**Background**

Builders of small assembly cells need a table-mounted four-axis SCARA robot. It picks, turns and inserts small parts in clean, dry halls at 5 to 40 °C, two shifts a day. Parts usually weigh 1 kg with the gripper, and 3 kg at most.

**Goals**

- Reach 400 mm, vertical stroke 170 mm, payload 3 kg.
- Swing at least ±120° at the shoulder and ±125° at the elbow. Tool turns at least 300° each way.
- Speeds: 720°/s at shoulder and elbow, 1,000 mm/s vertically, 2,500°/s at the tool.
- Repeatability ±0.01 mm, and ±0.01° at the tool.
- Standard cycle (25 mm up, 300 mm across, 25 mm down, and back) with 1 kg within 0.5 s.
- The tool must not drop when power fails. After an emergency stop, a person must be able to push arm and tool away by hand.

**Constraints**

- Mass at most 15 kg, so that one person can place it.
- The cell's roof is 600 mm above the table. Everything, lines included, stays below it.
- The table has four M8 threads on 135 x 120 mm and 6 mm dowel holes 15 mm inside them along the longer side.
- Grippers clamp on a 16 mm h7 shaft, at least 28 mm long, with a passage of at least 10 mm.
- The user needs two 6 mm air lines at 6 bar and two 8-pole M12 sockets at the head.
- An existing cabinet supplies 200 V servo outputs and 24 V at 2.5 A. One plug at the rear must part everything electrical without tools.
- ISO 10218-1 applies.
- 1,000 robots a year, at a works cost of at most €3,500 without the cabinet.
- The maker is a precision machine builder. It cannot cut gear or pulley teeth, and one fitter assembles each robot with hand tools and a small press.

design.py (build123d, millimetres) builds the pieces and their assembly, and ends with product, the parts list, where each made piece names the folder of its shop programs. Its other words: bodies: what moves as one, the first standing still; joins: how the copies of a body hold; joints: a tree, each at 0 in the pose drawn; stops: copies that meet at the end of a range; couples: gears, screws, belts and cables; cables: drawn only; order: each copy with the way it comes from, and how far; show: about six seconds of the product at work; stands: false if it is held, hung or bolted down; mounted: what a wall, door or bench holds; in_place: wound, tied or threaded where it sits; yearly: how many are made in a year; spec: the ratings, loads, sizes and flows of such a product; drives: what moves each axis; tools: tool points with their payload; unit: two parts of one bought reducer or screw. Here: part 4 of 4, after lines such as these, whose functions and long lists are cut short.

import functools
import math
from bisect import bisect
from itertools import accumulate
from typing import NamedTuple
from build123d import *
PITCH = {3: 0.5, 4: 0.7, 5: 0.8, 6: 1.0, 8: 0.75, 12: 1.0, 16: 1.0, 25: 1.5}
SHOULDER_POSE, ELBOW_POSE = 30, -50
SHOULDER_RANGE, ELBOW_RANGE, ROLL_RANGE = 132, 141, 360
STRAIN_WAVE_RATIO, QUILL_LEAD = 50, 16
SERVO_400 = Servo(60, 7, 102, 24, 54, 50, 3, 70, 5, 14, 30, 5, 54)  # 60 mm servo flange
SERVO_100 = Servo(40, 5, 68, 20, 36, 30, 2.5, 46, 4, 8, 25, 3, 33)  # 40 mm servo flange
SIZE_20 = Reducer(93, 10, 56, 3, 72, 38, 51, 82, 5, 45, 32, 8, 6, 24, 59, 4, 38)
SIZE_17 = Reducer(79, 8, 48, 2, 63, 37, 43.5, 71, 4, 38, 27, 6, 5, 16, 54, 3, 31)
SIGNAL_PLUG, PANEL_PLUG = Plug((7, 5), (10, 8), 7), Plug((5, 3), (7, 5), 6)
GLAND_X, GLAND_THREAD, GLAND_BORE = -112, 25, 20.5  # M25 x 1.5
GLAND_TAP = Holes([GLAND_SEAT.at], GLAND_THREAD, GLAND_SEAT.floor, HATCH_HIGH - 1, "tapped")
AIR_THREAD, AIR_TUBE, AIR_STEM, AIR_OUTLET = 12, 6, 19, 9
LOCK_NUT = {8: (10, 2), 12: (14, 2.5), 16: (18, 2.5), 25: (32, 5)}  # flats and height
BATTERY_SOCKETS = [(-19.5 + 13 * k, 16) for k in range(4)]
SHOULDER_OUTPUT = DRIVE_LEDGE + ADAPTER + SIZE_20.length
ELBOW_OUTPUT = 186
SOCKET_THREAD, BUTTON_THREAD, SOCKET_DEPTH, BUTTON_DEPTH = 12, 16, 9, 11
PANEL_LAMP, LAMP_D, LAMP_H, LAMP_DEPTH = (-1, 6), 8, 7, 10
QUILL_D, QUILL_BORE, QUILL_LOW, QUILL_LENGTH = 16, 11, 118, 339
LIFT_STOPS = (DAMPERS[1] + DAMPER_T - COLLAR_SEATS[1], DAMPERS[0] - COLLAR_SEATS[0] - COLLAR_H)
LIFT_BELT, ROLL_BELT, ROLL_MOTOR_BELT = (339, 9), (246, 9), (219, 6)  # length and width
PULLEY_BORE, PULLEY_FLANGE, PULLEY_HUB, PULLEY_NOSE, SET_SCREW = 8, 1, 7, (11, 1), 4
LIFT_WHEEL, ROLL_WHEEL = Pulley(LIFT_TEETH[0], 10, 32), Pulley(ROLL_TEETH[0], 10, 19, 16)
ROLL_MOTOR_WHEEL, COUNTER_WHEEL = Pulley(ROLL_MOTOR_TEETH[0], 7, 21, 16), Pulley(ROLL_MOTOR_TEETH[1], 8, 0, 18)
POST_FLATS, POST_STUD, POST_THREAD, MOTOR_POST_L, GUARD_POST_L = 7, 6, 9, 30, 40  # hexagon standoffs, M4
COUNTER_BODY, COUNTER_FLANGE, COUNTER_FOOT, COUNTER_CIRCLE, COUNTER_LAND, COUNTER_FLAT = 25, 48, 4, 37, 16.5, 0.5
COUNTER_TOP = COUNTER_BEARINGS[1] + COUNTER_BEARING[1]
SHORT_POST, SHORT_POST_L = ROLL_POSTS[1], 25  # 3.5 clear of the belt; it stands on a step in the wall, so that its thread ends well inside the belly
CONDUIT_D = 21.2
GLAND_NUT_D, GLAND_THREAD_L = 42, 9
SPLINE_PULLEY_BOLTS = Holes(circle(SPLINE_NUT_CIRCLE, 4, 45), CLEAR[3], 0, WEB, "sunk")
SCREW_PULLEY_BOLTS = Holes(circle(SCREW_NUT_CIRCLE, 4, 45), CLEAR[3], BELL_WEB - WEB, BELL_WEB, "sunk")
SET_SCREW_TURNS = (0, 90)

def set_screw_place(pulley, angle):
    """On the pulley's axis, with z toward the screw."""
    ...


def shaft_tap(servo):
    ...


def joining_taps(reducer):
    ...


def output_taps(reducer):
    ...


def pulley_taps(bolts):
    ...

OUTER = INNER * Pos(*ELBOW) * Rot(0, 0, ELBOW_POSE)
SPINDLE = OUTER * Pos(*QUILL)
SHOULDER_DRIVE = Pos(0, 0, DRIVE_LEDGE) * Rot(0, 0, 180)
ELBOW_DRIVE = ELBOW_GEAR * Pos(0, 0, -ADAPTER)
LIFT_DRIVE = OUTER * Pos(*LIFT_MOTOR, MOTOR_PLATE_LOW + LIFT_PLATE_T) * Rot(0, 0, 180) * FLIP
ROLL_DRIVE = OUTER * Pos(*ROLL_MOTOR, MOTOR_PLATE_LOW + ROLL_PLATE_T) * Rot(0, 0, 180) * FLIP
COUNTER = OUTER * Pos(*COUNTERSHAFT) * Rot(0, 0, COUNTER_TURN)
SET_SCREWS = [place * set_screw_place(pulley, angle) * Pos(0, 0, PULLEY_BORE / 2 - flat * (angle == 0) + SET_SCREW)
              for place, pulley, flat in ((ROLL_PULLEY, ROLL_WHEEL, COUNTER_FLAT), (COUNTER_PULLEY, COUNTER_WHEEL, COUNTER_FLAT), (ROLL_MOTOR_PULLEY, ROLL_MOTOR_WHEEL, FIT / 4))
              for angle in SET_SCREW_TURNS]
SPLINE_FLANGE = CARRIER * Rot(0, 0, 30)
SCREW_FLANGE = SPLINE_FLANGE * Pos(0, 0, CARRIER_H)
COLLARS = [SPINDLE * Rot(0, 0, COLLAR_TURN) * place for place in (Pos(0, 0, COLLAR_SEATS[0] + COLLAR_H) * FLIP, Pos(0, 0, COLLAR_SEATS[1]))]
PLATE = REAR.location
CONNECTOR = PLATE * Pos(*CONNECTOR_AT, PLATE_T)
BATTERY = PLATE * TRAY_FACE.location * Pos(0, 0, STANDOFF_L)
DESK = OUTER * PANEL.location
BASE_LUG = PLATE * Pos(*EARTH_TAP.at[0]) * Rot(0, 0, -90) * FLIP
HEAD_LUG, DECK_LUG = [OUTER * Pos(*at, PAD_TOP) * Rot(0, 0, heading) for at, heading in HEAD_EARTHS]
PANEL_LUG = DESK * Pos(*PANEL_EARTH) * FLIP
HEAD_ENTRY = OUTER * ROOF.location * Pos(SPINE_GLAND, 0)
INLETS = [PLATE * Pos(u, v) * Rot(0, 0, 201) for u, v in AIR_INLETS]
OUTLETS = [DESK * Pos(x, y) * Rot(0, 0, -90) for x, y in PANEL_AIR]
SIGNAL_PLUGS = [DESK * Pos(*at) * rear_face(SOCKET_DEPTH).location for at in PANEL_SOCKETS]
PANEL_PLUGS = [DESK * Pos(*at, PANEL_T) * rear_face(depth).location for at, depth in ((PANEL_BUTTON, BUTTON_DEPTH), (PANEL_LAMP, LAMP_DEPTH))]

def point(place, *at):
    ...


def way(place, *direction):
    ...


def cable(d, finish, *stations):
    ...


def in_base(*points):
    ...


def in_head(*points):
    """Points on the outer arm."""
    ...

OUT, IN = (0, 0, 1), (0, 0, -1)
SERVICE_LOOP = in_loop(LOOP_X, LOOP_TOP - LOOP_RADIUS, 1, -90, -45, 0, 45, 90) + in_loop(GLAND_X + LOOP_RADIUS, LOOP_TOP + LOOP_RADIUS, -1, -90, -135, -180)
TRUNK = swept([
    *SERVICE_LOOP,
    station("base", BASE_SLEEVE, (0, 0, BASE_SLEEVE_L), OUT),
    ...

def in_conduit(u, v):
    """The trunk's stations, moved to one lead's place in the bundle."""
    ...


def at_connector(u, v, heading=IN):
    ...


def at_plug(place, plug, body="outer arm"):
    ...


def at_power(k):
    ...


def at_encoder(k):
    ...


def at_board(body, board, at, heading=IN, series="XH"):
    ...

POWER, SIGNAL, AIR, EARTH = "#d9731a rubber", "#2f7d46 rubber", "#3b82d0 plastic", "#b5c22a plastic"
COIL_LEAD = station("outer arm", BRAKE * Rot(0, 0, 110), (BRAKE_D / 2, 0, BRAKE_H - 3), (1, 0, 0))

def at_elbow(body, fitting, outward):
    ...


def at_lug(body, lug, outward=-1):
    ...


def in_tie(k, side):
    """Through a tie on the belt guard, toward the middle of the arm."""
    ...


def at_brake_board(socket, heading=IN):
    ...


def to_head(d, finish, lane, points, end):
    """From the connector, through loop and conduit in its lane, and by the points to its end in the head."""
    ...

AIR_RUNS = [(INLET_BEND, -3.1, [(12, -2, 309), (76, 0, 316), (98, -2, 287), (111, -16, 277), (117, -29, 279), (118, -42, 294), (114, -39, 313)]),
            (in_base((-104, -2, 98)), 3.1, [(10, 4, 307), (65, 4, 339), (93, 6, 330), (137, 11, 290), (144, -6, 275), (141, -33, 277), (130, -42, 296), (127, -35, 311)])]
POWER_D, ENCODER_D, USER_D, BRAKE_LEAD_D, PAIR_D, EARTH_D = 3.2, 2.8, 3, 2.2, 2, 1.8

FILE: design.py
CABLES = [
    cable(CONDUIT_D, "black plastic", *TRUNK[len(SERVICE_LOOP):-3]),
    cable(4.5, POWER, at_connector(5, -18), *in_base((-102, -15, 87), (-102, -24, 60), (-96, -25, 23), (-78, -11, 18), (-73, -5, 23), (-61, 1, 61)), at_power(0)),
    cable(3, SIGNAL, at_connector(-2, -18), *in_base((-104, 16, 89), (-97, 17, 55), (-100, 16, 22), (-80, 23, 12), (-66, 14, 18), (-58, 0, 42)), at_encoder(0)),
    to_head(POWER_D, POWER, (-5.2, 3.3), [(-16, 7, 317), (3, 47, 301), (1, 50, 292)], at_power(1)),
    to_head(ENCODER_D, SIGNAL, (-3.5, -5.7), [(25, 10, 320), (5, 43, 320), (-1, 46, 300)], at_encoder(1)),
    to_head(POWER_D, POWER, (-4.2, 0), [(0, 12, 309), (12, 18, 308)], at_power(2)),
    to_head(ENCODER_D, SIGNAL, (-5.5, -3.1), [(8, 14, 319)], at_encoder(2)),
    to_head(POWER_D, POWER, (6, 2.4), [(3, -14, 307)], at_power(3)),
    to_head(ENCODER_D, SIGNAL, (5.5, -3.2), [(7, -16, 316)], at_encoder(3)),
    to_head(USER_D, "grey plastic", (3.9, 0), [(5, -14, 311), (37, -38, 314), (69, -48, 299), (96, -41, 279), in_tie(1, -1),
                                               (100, -11, 287), (91, -9, 305), (81, -25, 316), (85, -43, 299), (94, -28, 288), (95, -13, 302)], at_plug(SIGNAL_PLUGS[1], SIGNAL_PLUG)),
    to_head(USER_D, "grey plastic", (4, 5.3), [(-9, 16, 304), (24, 34, 308), (57, 49, 301), (89, 45, 280), in_tie(0, -1),
                                               (91, 10, 289), (88, 9, 312), (83, 35, 313), (84, 38, 297), (94, 26, 288), (103, 14, 304)], at_plug(SIGNAL_PLUGS[0], SIGNAL_PLUG)),
    to_head(BRAKE_LEAD_D, "red plastic", (3.4, -5.7), [(11, -23, 317), (44, -45, 292), (93, -47, 276), in_tie(1, 1), (102, -2, 279), (97, 9, 299), (101, 19, 302)], at_brake_board("cabinet")),
    to_head(EARTH_D, EARTH, (-3.1, 6), [(-6, 21, 307), (30, 40, 292), (75, 48, 275), (105, 48, 262), (97, 48, 246)], at_lug("outer arm", HEAD_LUG)),
    *[cable(AIR_TUBE, AIR, at_elbow("base", inlet, 1), *bend, *in_conduit(0, lane), *in_head(*points), at_elbow("outer arm", outlet, -1))
      for inlet, outlet, (bend, lane, points) in zip(INLETS, OUTLETS, AIR_RUNS)],
    cable(PAIR_D, "red plastic", at_brake_board("button", OUT), *in_head((108, 17, 299), (126, 39, 304), (135, 31, 286), (129, 13, 294)), at_plug(PANEL_PLUGS[0], PANEL_PLUG)),
    cable(PAIR_D, "red plastic", at_brake_board("lamp", OUT), *in_head((128, 5, 302), (137, -11, 305), (124, -19, 287), (111, -5, 297)), at_plug(PANEL_PLUGS[1], PANEL_PLUG)),
    cable(PAIR_D, "red plastic", COIL_LEAD, *in_head((74, 51, 260), (79, 52, 271), (96, 39, 277), in_tie(0, 1), (98, 9, 283), (110, 6, 306), (123, 18, 300)), at_brake_board("coil")),
    cable(EARTH_D, EARTH, at_lug("outer arm", DECK_LUG, 1), *in_head((130, -48, 256), (128, -49, 261), (128, -47, 273), in_tie(2, 0), (135, -25, 282), (131, -30, 298),
                                                                     (118, -34, 292), (115, -18, 284), (120, -3, 299), (119, -2, 328)), at_lug("outer arm", PANEL_LUG)),
    cable(EARTH_D, EARTH, at_connector(10, -16), *in_base((-120, -10, 105), (-120, -14, 109)), at_lug("base", BASE_LUG)),
    *[cable(1.6, "red plastic", at_board("base", BATTERY, at, OUT), at_connector(-9, 10 + 3 * k, OUT)) for k, at in enumerate(BATTERY_SOCKETS)],
]


# The product


def copies(name, *numbers):
    """Copies 1 to n, or those from one number to another."""
    first, last = numbers if len(numbers) == 2 else (1, *numbers)
    return [f"{name}-{k}" for k in range(first, last + 1)]


def made(names, material, finish, **more):
    return {name: {"folder": name.lower().replace(" ", "_"), "material": material, "finish": finish, **more} for name in names}


def standard(designation, *names, **more):
    return {name: {"bought": designation, **more} for name in names}


def thread(male, d, z0, z1, at=(0, 0)):
    return {"male": male, "d": d, "pitch": PITCH[d], "from": [*at, z0], "to": [*at, z1]}


def tapped(*groups):
    return [thread(False, holes.d, holes.mouth, holes.end, at) for holes in groups for at in holes.at]


def hub_taps(pulley):
    return [{**thread(False, SET_SCREW, 0, 0), "from": point(place, 0, 0, pulley.hub_d / 2), "to": point(place, 0, 0, PULLEY_BORE / 2 - COUNTER_FLAT)}
            for place in [set_screw_place(pulley, angle) for angle in SET_SCREW_TURNS]]


def post_threads(length):
    return [thread(True, 4, 0, -POST_STUD), thread(False, 4, length, length - POST_THREAD)]


def unit(designation, parts):
    """The parts of one bought unit, each as name: (material, finish, grams, threads)."""
    return {name: {"bought": designation, "material": material, "finish": finish, "grams": grams, **({"threads": threads[0]} if threads else {})}
            for name, (material, finish, grams, *threads) in parts.items()}


def put(names, place, *direction, travel=60):
    return {"put": [names] if isinstance(names, str) else names, "from": way(place, *direction), "travel": travel}


def down(names, travel=60):
    return put(names, Pos(), 0, 0, 1, travel=travel)


def up(names, travel=60):
    return put(names, Pos(), 0, 0, -1, travel=travel)


def group(name, first, *steps):
    return {"group": name, "steps": [{"put": [first] if isinstance(first, str) else first}, *steps]}


def hinge(name, on, moves, place, **more):
    return {"name": name, "type": "hinge", "on": on, "moves": moves, "at": point(place, 0, 0, 0), "axis": [0, 0, 1], **more}


def small_motor(k):
    return [f"Stator-{k}", f"Rotor-{k}", f"Encoder-{k}"]


def reducer_case(joint):
    return [f"{joint} {part}-1" for part in ("circular spline", "bearing", "seal", "flexspline")]


STEEL, ALLOY, BRASS, NYLON = "alloy steel 42CrMo4", "aluminium 6061-T6", "brass C360", "PA6"
WHITE, BLACK = "#f1f1ef paint", "#17181a paint"
RACE = "bearing steel 100Cr6"

product = {
    "name": "SCARA robot, 4 axes, 400 mm reach, 3 kg",
    "yearly": 1000,
    "pieces": {
        "Base": {"folder": "base", "material": "aluminium A356", "finish": WHITE, "threads": tapped(GLAND_TAP)},
        **made(["Inner arm"], "aluminium A356", WHITE),
        **made(["Outer arm"], "aluminium A356", BLACK),
        **made(["Cover"], "PC-ABS", "#f1f1ef plastic"),
        **made(["Shoulder cap", "Elbow cap"], ALLOY, WHITE),
        **made(["Shoulder adapter", "Elbow adapter", "Nut carrier", "Countershaft housing", "Screw pulley", "Spline pulley"], ALLOY, "aluminium"),
        **made(["Countershaft pulley"], ALLOY, "aluminium", threads=hub_taps(COUNTER_WHEEL)),
        **made(["Nut guard"], ALLOY, "black aluminium"),
        **made(["Shoulder end washer", "Elbow end washer"], "steel C45", "blackened steel"),
        "Lift end washer": {"folder": "elbow_end_washer", "material": "steel C45", "finish": "blackened steel"},
        **made(["Countershaft"], "steel C45", "steel"),
        **made(["Shoulder stop", "Elbow stop"], "steel C45", "zinc steel"),
        **made(["Bumper pin"], "mild steel S235", "blackened steel"),
        **made(["Stop collar"], "stainless steel 303", "stainless steel"),
        **made(["Lift plate", "Roll plate", "Rear plate"], "mild steel S235", "zinc steel"),
        **made(["Board bracket", "Belt guard"], "steel DC01", "zinc steel"),
        **made(["Belt cover"], "steel DC01", BLACK),
        **made(["Conduit bracket"], "structural steel S355", BLACK),
        **made(["User panel"], "aluminium 5052-H32", WHITE),
        **made(["Battery board", "Brake board"], "FR4", "green"),
        **unit("AC servo motor 400 W 200 V 1.27 N m, 60 mm flange, with shaft seal and 17-bit absolute encoder", {
            "Shoulder stator": ("electrical steel M270-35A", BLACK, 780), "Shoulder rotor": (STEEL, "steel", 290, tapped(shaft_tap(SERVO_400))),
            "Shoulder encoder": ("PBT-GF30", "black plastic", 80)}),
        **unit("AC servo motor 100 W 200 V 0.32 N m, 40 mm flange, with shaft seal and 17-bit absolute encoder", {
            "Stator": ("electrical steel M270-35A", BLACK, 290), "Rotor": (STEEL, "steel", 90, tapped(shaft_tap(SERVO_100))), "Encoder": ("PBT-GF30", "black plastic", 40)}),
        **unit("strain wave reducer size 20, 50:1, with crossed roller bearing", {
            "Shoulder circular spline": (STEEL, "steel", 340), "Shoulder bearing": (RACE, "steel", 225), "Shoulder seal": ("rubber NBR", "black rubber", 5),
            "Shoulder flexspline": (STEEL, "steel", 270, tapped(output_taps(SIZE_20))), "Shoulder wave generator": (RACE, "steel", 140)}),
        **unit("strain wave reducer size 17, 50:1, with crossed roller bearing", {
            "Elbow circular spline": (STEEL, "steel", 205, tapped(joining_taps(SIZE_17))), "Elbow bearing": (RACE, "steel", 190), "Elbow seal": ("rubber NBR", "black rubber", 4),
            "Elbow flexspline": (STEEL, "steel", 200, tapped(output_taps(SIZE_17))), "Elbow wave generator": (RACE, "steel", 80)}),
        **unit("timing pulley 3GT, 30 teeth for a 9 mm belt, flanged, bore 8 with keyway", {"Lift pulley": (ALLOY, "aluminium", 18)}),
        **unit("timing pulley 3GT, 16 teeth for a 9 mm belt, flanged, bore 8, hub with two M4", {"Roll pulley": ("steel C45", "blackened steel", 20, hub_taps(ROLL_WHEEL))}),
        **unit("timing pulley 3GT, 18 teeth for a 6 mm belt, flanged, bore 8 with keyway, hub with two M4", {"Roll motor pulley": (ALLOY, "aluminium", 7, hub_taps(ROLL_MOTOR_WHEEL))}),
        **standard("BEARING 698", "Bearing outer ring", "Bearing inner ring"),
        **unit("spring-applied brake 24 V 6 W 0.5 N m", {"Brake": ("steel C45", "blackened steel", 90), "Brake disc": ("steel C45", "steel", 14)}),
        **unit("ball screw spline 16 x 16 with rotary screw nut", {
            "Quill": (RACE, "steel", 240), "Screw nut": (RACE, "steel", 135, tapped(pulley_taps(SCREW_PULLEY_BOLTS))), "Screw nut bearing": (RACE, "steel", 75)}),
        **unit("rotary ball spline nut 16, 40 long, with support bearing", {
            "Spline nut": (RACE, "steel", 125, tapped(pulley_taps(SPLINE_PULLEY_BOLTS))), "Spline nut bearing": (RACE, "steel", 65)}),
        **{name: piece for belt_name, (length, width), grams in (("Lift belt", LIFT_BELT, 8), ("Roll belt", ROLL_BELT, 6), ("Roll motor belt", ROLL_MOTOR_BELT, 3))
           for name, piece in unit(f"timing belt {length}-3GT-{width}", {belt_name: ("rubber CR", "black rubber", grams)}).items()},
        **unit("heavy-duty connector, panel housing with a size 6 B flange, 17 contacts 250 V 10 A, 36 signal contacts and earth", {"Connector housing": ("aluminium A380", "#b4b6b8 paint", 130)}),
        **unit("heavy-duty connector, hood 66 x 43 with the mating insert and a cable gland", {"Connector hood": ("aluminium A380", "#b4b6b8 paint", 270)}),
        **unit("locking clip for heavy-duty connector", {"Connector lever": ("stainless steel 304", "stainless steel", 25)}),
        **unit("keyed motor plug with latch, 4 poles 250 V 10 A", {"Motor plug": ("PBT-GF30", "black plastic", 4)}),
        **unit("keyed encoder plug with latch and screen, 7 poles 30 V 1 A", {"Encoder plug": ("PBT-GF30", "grey plastic", 3)}),
        **unit("keyed crimp plug with latch and screen contact, 8 poles 30 V 1 A", {"Signal plug": ("PBT-GF30", "grey plastic", 1)}),
        **unit("keyed crimp plug with latch, 2 poles 30 V 2 A", {"Panel plug": ("PBT-GF30", "white plastic", 0.5)}),
        **unit("indicator lamp 8 mm, LED 24 V 0.3 W, either polarity", {"Panel lamp": ("PC", "#e4e4e2 plastic", 2, [thread(True, LAMP_D, 0, -LAMP_DEPTH)])}),
        **unit("cable tie 3.6 x 100", {"Cable tie": (NYLON, "white plastic", 0.3)}),
        **unit("swivel conduit fitting M25 x 1.5 with cable strain relief and ribbed sleeve", {
            "Base gland": (NYLON, "black plastic", 35, [thread(True, GLAND_THREAD, 0, -GLAND_THREAD_L)]), "Base sleeve": ("TPU", "black plastic", 16)}),
        **unit("short swivel conduit fitting M25 x 1.5 with cable strain relief", {"Head gland": (NYLON, "black plastic", 18, [thread(True, GLAND_THREAD, 0, -GLAND_THREAD_L)])}),
        **unit("ribbed conduit sleeve 21", {"Head sleeve": ("TPU", "black plastic", 18)}),
        **unit("push-in bulkhead elbow M12 x 1 for 6 mm air tube, 10 bar", {"Air fitting": (BRASS, "nickel", 14, [thread(True, AIR_THREAD, 9, 0)])}),
        **unit("shielded panel socket M12, 8 poles 30 V 1 A, screen on the shell", {"Signal socket": (BRASS, "nickel", 14, [thread(True, SOCKET_THREAD, 15, 0)])}),
        **unit("push button 16 mm, momentary, 24 V 2 A", {"Release button": ("PBT-GF30", "#e4e4e2 plastic", 8, [thread(True, BUTTON_THREAD, 0, -8)])}),
        **{name: piece for d, names in ((AIR_THREAD, ("Inlet nut", "Outlet nut")), (SOCKET_THREAD, ("Socket nut",)), (BUTTON_THREAD, ("Button nut",)), (LAMP_D, ("Lamp nut",)),
                                          (GLAND_THREAD, ("Gland nut",)))
           for name, piece in standard(f"lock nut M{d} x {PITCH[d]:g}", *names, material=BRASS, finish="nickel", threads=[thread(False, d, 0, LOCK_NUT[d][1])]).items()},
        **unit("ring terminal M4", {"Earth lug": ("copper", "tin", 1)}),
        **unit("spring lock washer DIN 127 M4", dict.fromkeys(["Earth washer", "Connector washer"], ("spring steel", "zinc steel", 0.2))),
        **unit("cell holder AA for circuit boards", {"Cell holder": ("PP", "black plastic", 6)}),
        **unit("urethane sleeve 19 x 10 x 13.5, 90 Shore A", {"Shoulder bumper": ("TPU", "black rubber", 3.3)}),
        **unit("urethane cap 21 x 14 x 8.5, 90 Shore A", {"Elbow bumper": ("TPU", "#e4e4e2 plastic", 2)}),
        **unit("urethane damping washer 30 x 24 x 5, 70 Shore A", {"Quill damper": ("TPU", "black rubber", 1.5)}),
        **unit("hardened dowel pin ISO 8734 10 x 26", {"Striker pin": (RACE, "blackened steel", 16)}),
        **unit("round wire snap ring DIN 7993 A16", {"Snap ring": ("spring steel", "steel", 0.7)}),
        **unit("hexagon standoff M4 x 25, male and female", {"Short motor post": ("free-cutting steel 11SMnPb30", "zinc steel", 8, post_threads(SHORT_POST_L))}),
        **unit("hexagon standoff M4 x 30, male and female", {"Motor post": ("free-cutting steel 11SMnPb30", "zinc steel", 10, post_threads(MOTOR_POST_L))}),
        **unit("hexagon standoff M4 x 40, male and female", {"Guard post": ("free-cutting steel 11SMnPb30", "zinc steel", 13, post_threads(GUARD_POST_L))}),
        **unit("hardened diamond locating pin 4 x 24, with a collar 6 x 2 and a shank p6 x 6", {"Shoulder dowel": (RACE, "steel", 2)}),
        **standard("ISO2338 3x20", "Elbow dowel"),
        **standard("ISO2338 4x14", "Output dowel"),
        **standard("CELL AA", "Cell"),  # lithium, 3.6 V
        **standard("ORING 97x1.5", "Shoulder cap O-ring"),
        **standard("ORING 77x1.5", "Elbow cap O-ring"),
        **standard("ORING 59x1.5", "Shoulder O-ring"),
        **standard("ORING 54x1.5", "Shoulder motor O-ring", "Elbow O-ring"),
        **standard("ORING 33x1.5", "Elbow motor O-ring"),
        **standard("STANDOFF M3x6", "Standoff"),
        **standard("STUD M4x8", "Earth stud"),
        **standard("ISO4032 M4", "Earth nut"),
        **standard("INSERT M3x6", "Cover insert"),
        **standard("INSERT M3x4", "Panel insert"),
        **standard("ISO7089 M4", "Rear plate washer", "Roll plate washer", "Lift plate washer", "Housing washer"),
        # Every screw in a drive, a stop or a turning part goes in with thread locker.
        **standard("ISO4026 M4x4", "Set screw"),
        **standard("ISO10642 M3x8", "Elbow end screw", "Spline pulley screw", "Screw pulley screw"),
        **standard("ISO10642 M3x10", "Lift end screw"),
        **standard("ISO10642 M5x12", "Shoulder end screw"),
        **standard("ISO10642 M5x35", "Shoulder stop screw"),
        **standard("ISO7380 M3x6", "Belt cover screw", finish="blackened steel"),
        **standard("ISO7380 M3x6", "Panel screw", finish="stainless steel"),
        **standard("ISO7380 M4x10", "Rear plate screw"),
        **standard("ISO7380 M4x10", "Conduit bracket screw", finish="blackened steel"),
        **standard("ISO4762 M3x5", "Board bracket screw"),
        **standard("ISO4762 M3x6", "Battery board screw", "Brake board screw"),
        **standard("ISO4762 M3x10", "Nut flange screw", "Brake screw"),
        **standard("ISO4762 M3x10", "Collar screw", finish="blackened steel"),
        **standard("ISO4762 M3x20", "Nut guard screw"),
        **standard("ISO4762 M3x45", "Cover screw"),
        **standard("ISO4762 M4x6", "Earth screw"),
        **standard("ISO4762 M4x8", "Connector screw", "Belt guard screw", "Roll motor screw"),
        **standard("ISO4762 M4x10", "Motor screw", "Roll plate screw", "Housing screw"),
        **standard("ISO4762 M4x14", "Lift plate screw", "Bumper screw"),
        **standard("ISO4762 M4x18", "Elbow adapter screw"),
        **standard("ISO4762 M4x30", "Elbow drive screw"),
        **standard("ISO4762 M4x40", "Carrier screw"),
        **standard("ISO4762 M5x14", "Elbow output screw"),
        **standard("ISO4762 M5x16", "Shoulder motor screw", "Elbow stop screw"),
        **standard("ISO4762 M5x20", "Shoulder adapter screw"),
        **standard("ISO4762 M5x30", "Shoulder drive screw"),
        **standard("ISO4762 M6x16", "Shoulder output screw"),
    },
    "bodies": {
        "base": ["Base-1"],
        "shoulder rotor": ["Shoulder rotor-1", "Shoulder wave generator-1", "Shoulder end washer-1", "Shoulder end screw-1"],
        "inner arm": ["Inner arm-1", "Shoulder flexspline-1", *copies("Shoulder output screw", 8), "Shoulder cap-1", "Shoulder cap O-ring-1", "Shoulder bumper-1", "Bumper pin-1",
                      *copies("Bumper screw", 2), *copies("Output dowel", 2), "Elbow stop-1", "Elbow bumper-1", "Elbow stop screw-1", "Elbow flexspline-1", *copies("Elbow output screw", 6), "Elbow cap-1", "Elbow cap O-ring-1"],
        "outer arm": ["Outer arm-1", *copies("Stator", 3), *copies("Encoder", 3), *copies("Motor screw", 8), *copies("Roll motor screw", 4), *copies("Motor plug", 2, 4), *copies("Encoder plug", 2, 4),
                      "Elbow adapter-1", "Elbow O-ring-1", "Elbow motor O-ring-1", *reducer_case("Elbow")[:3], *copies("Elbow adapter screw", 4), *copies("Elbow drive screw", 8),
                      "Elbow dowel-1", "Spline nut bearing-1", *copies("Nut flange screw", 6), "Nut carrier-1", *copies("Carrier screw", 3), "Screw nut bearing-1",
                      "Nut guard-1", *copies("Nut guard screw", 6), "Quill damper-2",
                      "Countershaft housing-1", *copies("Housing washer", 3), *copies("Housing screw", 3), *copies("Bearing outer ring", 2), "Roll belt-1", "Roll motor belt-1",
                      *copies("Motor post", 5), "Short motor post-1", "Roll plate-1", *copies("Roll plate washer", 2), *copies("Roll plate screw", 2),
                      "Lift plate-1", *copies("Lift plate washer", 3), *copies("Lift plate screw", 3), "Lift belt-1", "Brake-1", *copies("Brake screw", 2),
                      *copies("Guard post", 2), "Belt guard-1", *copies("Belt guard screw", 2), *copies("Cable tie", 3), *copies("Standoff", 5, 6),
                      "Brake board-1", *copies("Brake board screw", 2), *copies("Earth lug", 2, 4), *copies("Earth washer", 2, 4), *copies("Earth screw", 2, 3), "Earth stud-1", "Earth nut-1",
                      "Belt cover-1", *copies("Belt cover screw", 4), *copies("Striker pin", 2), "Panel lamp-1", "Lamp nut-1", *copies("Signal plug", 2), *copies("Panel plug", 2),
                      "Conduit bracket-1", *copies("Conduit bracket screw", 4), "Head gland-1", "Gland nut-1", "Head sleeve-1",
                      "Cover-1", *copies("Cover insert", 4), *copies("Cover screw", 4), "User panel-1", *copies("Panel screw", 4), *copies("Panel insert", 4),
                      *copies("Air fitting", 3, 4), *copies("Outlet nut", 2), *copies("Signal socket", 2), *copies("Socket nut", 2), "Release button-1", "Button nut-1"],
        "elbow rotor": ["Rotor-1", "Elbow wave generator-1", "Elbow end washer-1", "Elbow end screw-1"],
        "spline nut": ["Spline nut-1", "Spline pulley-1", *copies("Spline pulley screw", 4), "Quill damper-1"],
        "quill": ["Quill-1", *copies("Stop collar", 2), *copies("Collar screw", 2), *copies("Snap ring", 2)],
        "screw nut": ["Screw nut-1", "Screw pulley-1", *copies("Screw pulley screw", 4)],
        "lift rotor": ["Rotor-2", "Brake disc-1", "Lift pulley-1", "Lift end washer-1", "Lift end screw-1"],
        "roll pulley": ["Countershaft-1", *copies("Bearing inner ring", 2), "Roll pulley-1", "Countershaft pulley-1", *copies("Set screw", 4)],
        "roll rotor": ["Rotor-3", "Roll motor pulley-1", *copies("Set screw", 5, 6)],
    },
    "joins": [
        *[[f"{joint} cap O-ring-1", part, "press"] for joint in ("Shoulder", "Elbow") for part in (f"{joint} cap-1", "Inner arm-1")],
        ["Shoulder dowel-1", "Base-1", "press"], ["Elbow dowel-1", "Outer arm-1", "press"],
        ["Output dowel-1", "Shoulder flexspline-1", "press"], ["Output dowel-2", "Elbow flexspline-1", "press"],
        *[[pin, "Outer arm-1", "press"] for pin in copies("Striker pin", 2)],
        ["Shoulder bumper-1", "Bumper pin-1", "glue"], ["Elbow bumper-1", "Elbow stop-1", "glue"],
        *[[f"Bearing {side} ring-{k}", seat, "press"] for side, seat in (("outer", "Countershaft housing-1"), ("inner", "Countershaft-1")) for k in (1, 2)],
        *[[f"Standoff-{k}", "Board bracket-1" if k < 5 else "Belt guard-1", "press"] for k in range(1, 7)], ["Earth stud-1", "User panel-1", "press"],  # self-clinching
        *[[tie, "Belt guard-1", "tie"] for tie in copies("Cable tie", 3)],
        *[[insert, "Cover-1", "press"] for insert in copies("Cover insert", 4) + copies("Panel insert", 4)],  # knurled and melted in
        # The plugs latch in their sockets
        *[[plug, socket, "press"] for plug, socket in zip(copies("Motor plug", 4), ["Shoulder stator-1", *copies("Stator", 3)])],
        *[[plug, socket, "press"] for plug, socket in zip(copies("Encoder plug", 4), ["Shoulder encoder-1", *copies("Encoder", 3)])],
        *[[plug, socket, "press"] for plug, socket in zip(copies("Signal plug", 2) + copies("Panel plug", 2), [*copies("Signal socket", 2), "Release button-1", "Panel lamp-1"])],
        *[[collar, "Quill-1", "clamp"] for collar in copies("Stop collar", 2)],
        *[[lever, part, "clamp"] for lever in copies("Connector lever", 2) for part in ("Connector housing-1", "Connector hood-1")],
        ["Head sleeve-1", "Head gland-1", "press"],  # held under the fitting's cap nut
        ["Cell holder-1", "Battery board-1", "solder"], ["Cell-1", "Cell holder-1", "snap"],
        ["Quill damper-1", "Spline pulley-1", "glue"], ["Quill damper-2", "Nut guard-1", "glue"],
    ],
    "joints": [
        hinge("shoulder", "base", "inner arm", Pos(0, 0, SHOULDER_OUTPUT), range=[-SHOULDER_RANGE - SHOULDER_POSE, SHOULDER_RANGE - SHOULDER_POSE]),
        hinge("elbow", "inner arm", "outer arm", OUTER * Pos(0, 0, ELBOW_OUTPUT), range=[-ELBOW_RANGE - ELBOW_POSE, ELBOW_RANGE - ELBOW_POSE]),
        hinge("roll", "outer arm", "spline nut", SPLINE_FLANGE, range=[-ROLL_RANGE, ROLL_RANGE]),
        # The stroke is 170 mm, which the controller keeps; this range runs on to the dampers, 10 mm beyond each end
        {"name": "lift", "type": "slide", "on": "spline nut", "moves": "quill", "at": point(SPLINE_FLANGE, 0, 0, 0), "axis": [0, 0, 1], "range": list(LIFT_STOPS)},
        hinge("shoulder rotor", "base", "shoulder rotor", SHOULDER_DRIVE),
        hinge("elbow rotor", "outer arm", "elbow rotor", ELBOW_DRIVE),
        hinge("screw nut", "outer arm", "screw nut", SCREW_FLANGE),
        hinge("lift rotor", "outer arm", "lift rotor", LIFT_DRIVE),
        hinge("roll pulley", "outer arm", "roll pulley", COUNTER * Pos(0, 0, COUNTER_TOP)),
        hinge("roll rotor", "outer arm", "roll rotor", ROLL_DRIVE),
    ],
    "stops": [{"joint": "lift", "at": LIFT_STOPS[1], "between": ["Stop collar-1", "Quill damper-1"]},
              {"joint": "lift", "at": LIFT_STOPS[0], "between": ["Stop collar-2", "Quill damper-2"]}],
    "couples": [
        {"follows": "shoulder rotor", "drive": "shoulder", "ratio": -STRAIN_WAVE_RATIO, "between": ["Shoulder wave generator-1", "Shoulder flexspline-1"], "unit": True},
        {"follows": "elbow rotor", "drive": "elbow", "ratio": STRAIN_WAVE_RATIO, "between": ["Elbow wave generator-1", "Elbow flexspline-1"], "unit": True},
        # The screw nut also turns with the roll, so that the quill keeps its height; here it follows the lift alone
        {"follows": "screw nut", "drive": "lift", "ratio": -360 / QUILL_LEAD, "between": ["Screw nut-1", "Quill-1"], "unit": True},
        {"follows": "lift rotor", "drive": "screw nut", "between": ["Lift pulley-1", "Screw pulley-1"], "belt": "Lift belt-1"},
        {"follows": "roll pulley", "drive": "roll", "between": ["Roll pulley-1", "Spline pulley-1"], "belt": "Roll belt-1"},
        {"follows": "roll rotor", "drive": "roll pulley", "between": ["Roll motor pulley-1", "Countershaft pulley-1"], "belt": "Roll motor belt-1"},
    ],
    "drives": [
        {"joint": "shoulder", "by": ["Shoulder stator-1", "Shoulder rotor-1"], "rated": 44, "peak": 73, "speed": 720},  # the reducer's limits, below the motor's
        {"joint": "elbow", "by": ["Stator-1", "Rotor-1"], "rated": 12, "peak": 36, "speed": 720},
        {"joint": "lift", "by": ["Stator-2", "Rotor-2"], "rated": 160, "peak": 480, "speed": 1000, "brake": True, "with": "roll"},  # the brake holds 290 N
        {"joint": "roll", "by": ["Stator-3", "Rotor-3"], "rated": 3, "peak": 6, "speed": 2500},  # 10.1 to 1; the peak is the belt's limit
    ],
    "tools": [{"on": "Quill-1", "at": point(SPINDLE, 0, 0, QUILL_LOW), "payload_kg": 3}],
    # Rails, all from the cabinet, which has the mains fuse and limits each output's current, through the main connector:
    #   three-phase servo outputs, 200 V: shoulder 2.8 A (8.4 peak), elbow, lift and roll 0.9 A (2.8 peak) each, one power cable a motor, with its earth core
    #   5 V, 0.2 A and a serial pair for each encoder, one cable each; 3.6 V from the battery board joins them at the connector
    #   24 V, 2.5 A: brake output 0.25 A, with the lamp on it, and release button 0.25 A by way of the brake board; 24 V and signals to the two user sockets
    #   protective earth to the rear plate and to the outer arm, and by their bare faces to base and conduit bracket; a lead of its own from the deck to the user panel's stud
    #   the user leads' screens run from the connector's earth, through the plugs' screen contacts, to the sockets' shells
    #   two air lines, 6 bar, from the inlets on the rear plate to the outlets on the user panel
    # The stop button is on the cabinet, whose contactor takes power from all four drives and from the brake output, so that the brake closes.
    # Then, and on a drive's fault or a power cut, each drive shorts its motor's windings, which brakes the joint with about its rated torque.
    # The release button keeps its 24 V during a stop, and frees the quill while it is held.
    "cables": CABLES,
    "order": [
        {"put": ["Base-1"]},
        # Each output's dowel is pressed in while the flexspline's cup is empty and stands on an anvil
        group("shoulder reducer", reducer_case("Shoulder"), down("Output dowel-1")),
        group("shoulder drive", "Shoulder adapter-1",
              up("Shoulder motor O-ring-1"), up(["Shoulder stator-1", "Shoulder rotor-1", "Shoulder encoder-1"]), up(copies("Shoulder motor screw", 4), 120),
              down("Shoulder wave generator-1"), down("Shoulder end washer-1"), down("Shoulder end screw-1"), down("Shoulder O-ring-1"),
              down("@shoulder reducer"), down(copies("Shoulder adapter screw", 4))),
        down("Shoulder dowel-1"), down("@shoulder drive", 150), down(copies("Shoulder drive screw", 8)),
        {"put": ["Motor plug-1", "Encoder plug-1"], "path": [[-40, 0, 0], [0, 0, 50], [-80, 0, 0]]},
        down(copies("Shoulder stop", 2)), down(copies("Shoulder stop screw", 2)), down(["Base gland-1", "Base sleeve-1"]),
        group("battery", "Battery board-1", put("Cell holder-1", BATTERY, 0, 0, 1), put("Cell-1", BATTERY, 0, 0, 1)),
        group("board bracket", "Board bracket-1", put(copies("Standoff", 4), BATTERY, 0, 0, -1)),
        group("rear plate", "Rear plate-1",
              put("Connector housing-1", PLATE, 0, 0, 1), put(copies("Connector washer", 4), PLATE, 0, 0, 1), put(copies("Connector screw", 4), PLATE, 0, 0, 1),
              put("Earth lug-1", PLATE, 0, 0, -1), put("Earth washer-1", PLATE, 0, 0, -1), put("Earth screw-1", PLATE, 0, 0, -1),
              put("@board bracket", PLATE, 0, 0, -1), put(copies("Board bracket screw", 2), PLATE, 0, 0, -1, travel=110),
              put("@battery", BATTERY, 0, 0, 1, travel=100), put(copies("Battery board screw", 4), BATTERY, 0, 0, 1, travel=100),
              put(copies("Air fitting", 2), PLATE, 0, 0, -1, travel=110), put(copies("Inlet nut", 2), PLATE, 0, 0, 1)),
        put("@rear plate", PLATE, 0, 0, 1, travel=120), put(copies("Rear plate washer", 4), PLATE, 0, 0, 1), put(copies("Rear plate screw", 4), PLATE, 0, 0, 1),
        group("inner arm", "Inner arm-1", up("Bumper pin-1"), up(copies("Bumper screw", 2)), up("Shoulder bumper-1"), down("Elbow stop-1"), up("Elbow stop screw-1"), down("Elbow bumper-1")),
        # The caps' O-rings are stretched over the rims into their grooves
        *[group(f"{joint.lower()} cap", f"{joint} cap-1", {"put": [f"{joint} cap O-ring-1"], "in_place": "opened"}) for joint in ("Shoulder", "Elbow")],
        down("@inner arm", 110), down(copies("Shoulder output screw", 8), 80), down("@shoulder cap", 80),
        group("elbow reducer", reducer_case("Elbow"), up("Output dowel-2")),
        group("elbow drive", "Elbow adapter-1",
              down("Elbow motor O-ring-1"), down(small_motor(1)), down(copies("Motor screw", 4), 90),
              up("Elbow wave generator-1"), up("Elbow end washer-1"), up("Elbow end screw-1"), up("Elbow O-ring-1"),
              up("@elbow reducer"), down(copies("Elbow adapter screw", 4), 100)),
        # The screw nut never leaves the quill: it goes in and comes out with it, under three screws. The spline nut's balls are caged.
        group("quill", ["Quill-1", "Screw nut-1", "Screw nut bearing-1"],
              up("Screw pulley-1", 150), up(copies("Screw pulley screw", 4), 150), up("Nut carrier-1", 160),
              down("Nut guard-1", 200), down(copies("Nut guard screw", 6), 210), down("Quill damper-2", 180)),
        # No press loads the balls: the lower bearing goes on the shaft by its inner ring and into the housing by its outer;
        # the upper one is pressed by both rings at once, while housing and shaft stand on a stepped anvil
        group("shaft and bearing", "Countershaft-1", up(["Bearing outer ring-1", "Bearing inner ring-1"])),
        group("countershaft", "Countershaft housing-1",
              up("@shaft and bearing"), down(["Bearing outer ring-2", "Bearing inner ring-2"]),
              up("Roll pulley-1"), *[put(f"Set screw-{k + 1}", SET_SCREWS[k], 0, 0, 1) for k in (0, 1)]),
        group("roll drive", "Roll plate-1",
              down(small_motor(3)), down(copies("Roll motor screw", 4), 90), up("Roll motor pulley-1"), *[put(f"Set screw-{k + 1}", SET_SCREWS[k], 0, 0, 1) for k in (4, 5)]),
        group("lift drive", "Lift plate-1",
              down(small_motor(2)), down(copies("Motor screw", 5, 8), 90), up(["Brake-1", "Brake disc-1"]), up(copies("Brake screw", 2)),
              up("Lift pulley-1"), up("Lift end washer-1"), up("Lift end screw-1")),
        group("belt guard", "Belt guard-1", up(copies("Standoff", 5, 6)), down("Brake board-1"), down(copies("Brake board screw", 2))),
        group("conduit bracket", "Conduit bracket-1", put("Head gland-1", HEAD_ENTRY, 0, 0, 1), put("Gland nut-1", HEAD_ENTRY, 0, 0, -1)),
        group("user panel", "User panel-1",
              put("Earth stud-1", DESK, 0, 0, 1), put("Panel lamp-1", DESK, 0, 0, 1), put("Lamp nut-1", DESK, 0, 0, -1),
              put(copies("Signal socket", 2), DESK, 0, 0, -1), put(copies("Socket nut", 2), DESK, 0, 0, 1),
              put("Release button-1", DESK, 0, 0, 1), put("Button nut-1", DESK, 0, 0, -1),
              put(copies("Air fitting", 3, 4), DESK, 0, 0, -1), put(copies("Outlet nut", 2), DESK, 0, 0, 1),
              # Leads and tubes are drawn out through the cover's window by their loops and made fast, the earth first, just before the panel is lowered
              put("Earth lug-4", DESK, 0, 0, -1), put("Earth washer-4", DESK, 0, 0, -1), put("Earth nut-1", DESK, 0, 0, -1),
              put(copies("Signal plug", 2) + copies("Panel plug", 2), DESK, 0, 0, -1)),
        group("cover", "Cover-1", up(copies("Cover insert", 4)), put(copies("Panel insert", 4), DESK, 0, 0, 1)),

        group("head", "Outer arm-1",
              up(copies("Striker pin", 2)), down("Elbow dowel-1", 90), down("@elbow drive", 120), down(copies("Elbow drive screw", 8), 110),
              down(copies("Motor post", 5), 110), down("Short motor post-1", 110), down(copies("Guard post", 2), 110),
              down(copies("Earth lug", 2, 3), 110), down(copies("Earth washer", 2, 3), 110), down(copies("Earth screw", 2, 3), 110),
              down(["Spline nut-1", "Spline nut bearing-1"], 110), down(copies("Nut flange screw", 6), 90), up("Spline pulley-1"), up(copies("Spline pulley screw", 4)),
              # Each belt is endless, slips over the free ends of its pulleys, and is tensioned before the slotted part's screws are tightened.
              down("@countershaft", 110), up("Roll belt-1"), down(copies("Housing washer", 3), 110), down(copies("Housing screw", 3), 110),
              up("Belt cover-1"), up(copies("Belt cover screw", 4)), up("Quill damper-1"),
              down("@quill", 200), down(copies("Carrier screw", 3), 240),
              up("Stop collar-1"), {"put": ["Snap ring-1"], "in_place": "opened"}, put("Collar screw-1", COLLARS[0], 0, -1, 0),
              # The lift belt lies slack round the spline nut by then, in the carrier's open side, and is lifted onto its pulleys
              down("@lift drive", 120), {"put": ["Lift belt-1"], "in_place": "threaded"}, down(copies("Lift plate washer", 3), 90), down(copies("Lift plate screw", 3), 120),
              down("Countershaft pulley-1", 90), *[put(f"Set screw-{k + 1}", SET_SCREWS[k], 0, 0, 1, travel=15) for k in (2, 3)],
              down("@roll drive", 120), {"put": ["Roll motor belt-1"], "in_place": "threaded"}, down(copies("Roll plate washer", 2), 110), down(copies("Roll plate screw", 2), 120),
              down("@belt guard", 100), down(copies("Belt guard screw", 2), 100), {"put": copies("Cable tie", 3), "in_place": "tied"},
              {"put": ["Motor plug-2", "Encoder plug-2"], "path": [way(ELBOW_DRIVE, 6, 0, 0), [0, 0, 80]]},
              {"put": copies("Motor plug", 3, 4) + copies("Encoder plug", 3, 4), "path": [way(OUTER, -6, 0, 0), [0, 0, 60]]},
              put("@conduit bracket", OUTER, -1, 0, 0, travel=70), put(copies("Conduit bracket screw", 4), OUTER, -1, 0, 0),
              # The sleeve is on the conduit by then, and is bent aside for the cover's notch
              down("@cover", 240), up(copies("Cover screw", 4), 90), put("Head sleeve-1", HEAD_ENTRY, 0, 0, 1),
              put("@user panel", DESK, 0, 0, 1), put(copies("Panel screw", 4), DESK, 0, 0, 1),
              # Each collar is pushed past its groove, and drawn back over the ring
              down("Stop collar-2"), {"put": ["Snap ring-2"], "in_place": "opened"}, put("Collar screw-2", COLLARS[1], 0, -1, 0)),
        down("@head", 150), up(copies("Elbow output screw", 6)), up("@elbow cap"),
        put("Connector hood-1", PLATE, 0, 0, 1), put("Connector lever-1", CONNECTOR, 0, 1, 0), put("Connector lever-2", CONNECTOR, 0, -1, 0),
    ],
    "show": [
        {"move": {"shoulder": -65, "elbow": 25, "lift": 30, "roll": 90}, "seconds": 1.2},
        {"move": {"lift": -100}, "seconds": 0.7},
        {"move": {"lift": 30}, "seconds": 0.6},
        {"move": {"shoulder": 35, "elbow": -60, "roll": -270}, "seconds": 1.3},
        {"move": {"lift": -100}, "seconds": 0.7},
        {"move": {"lift": 30}, "seconds": 0.6},
        {"move": {"shoulder": 0, "elbow": 0, "lift": 0, "roll": 0}, "seconds": 1.1},
    ],
    "stands": False,
    "mounted": ["Base-1"],
    "spec": {"grams": 13000, "volts": 230, "watts": 700},
}
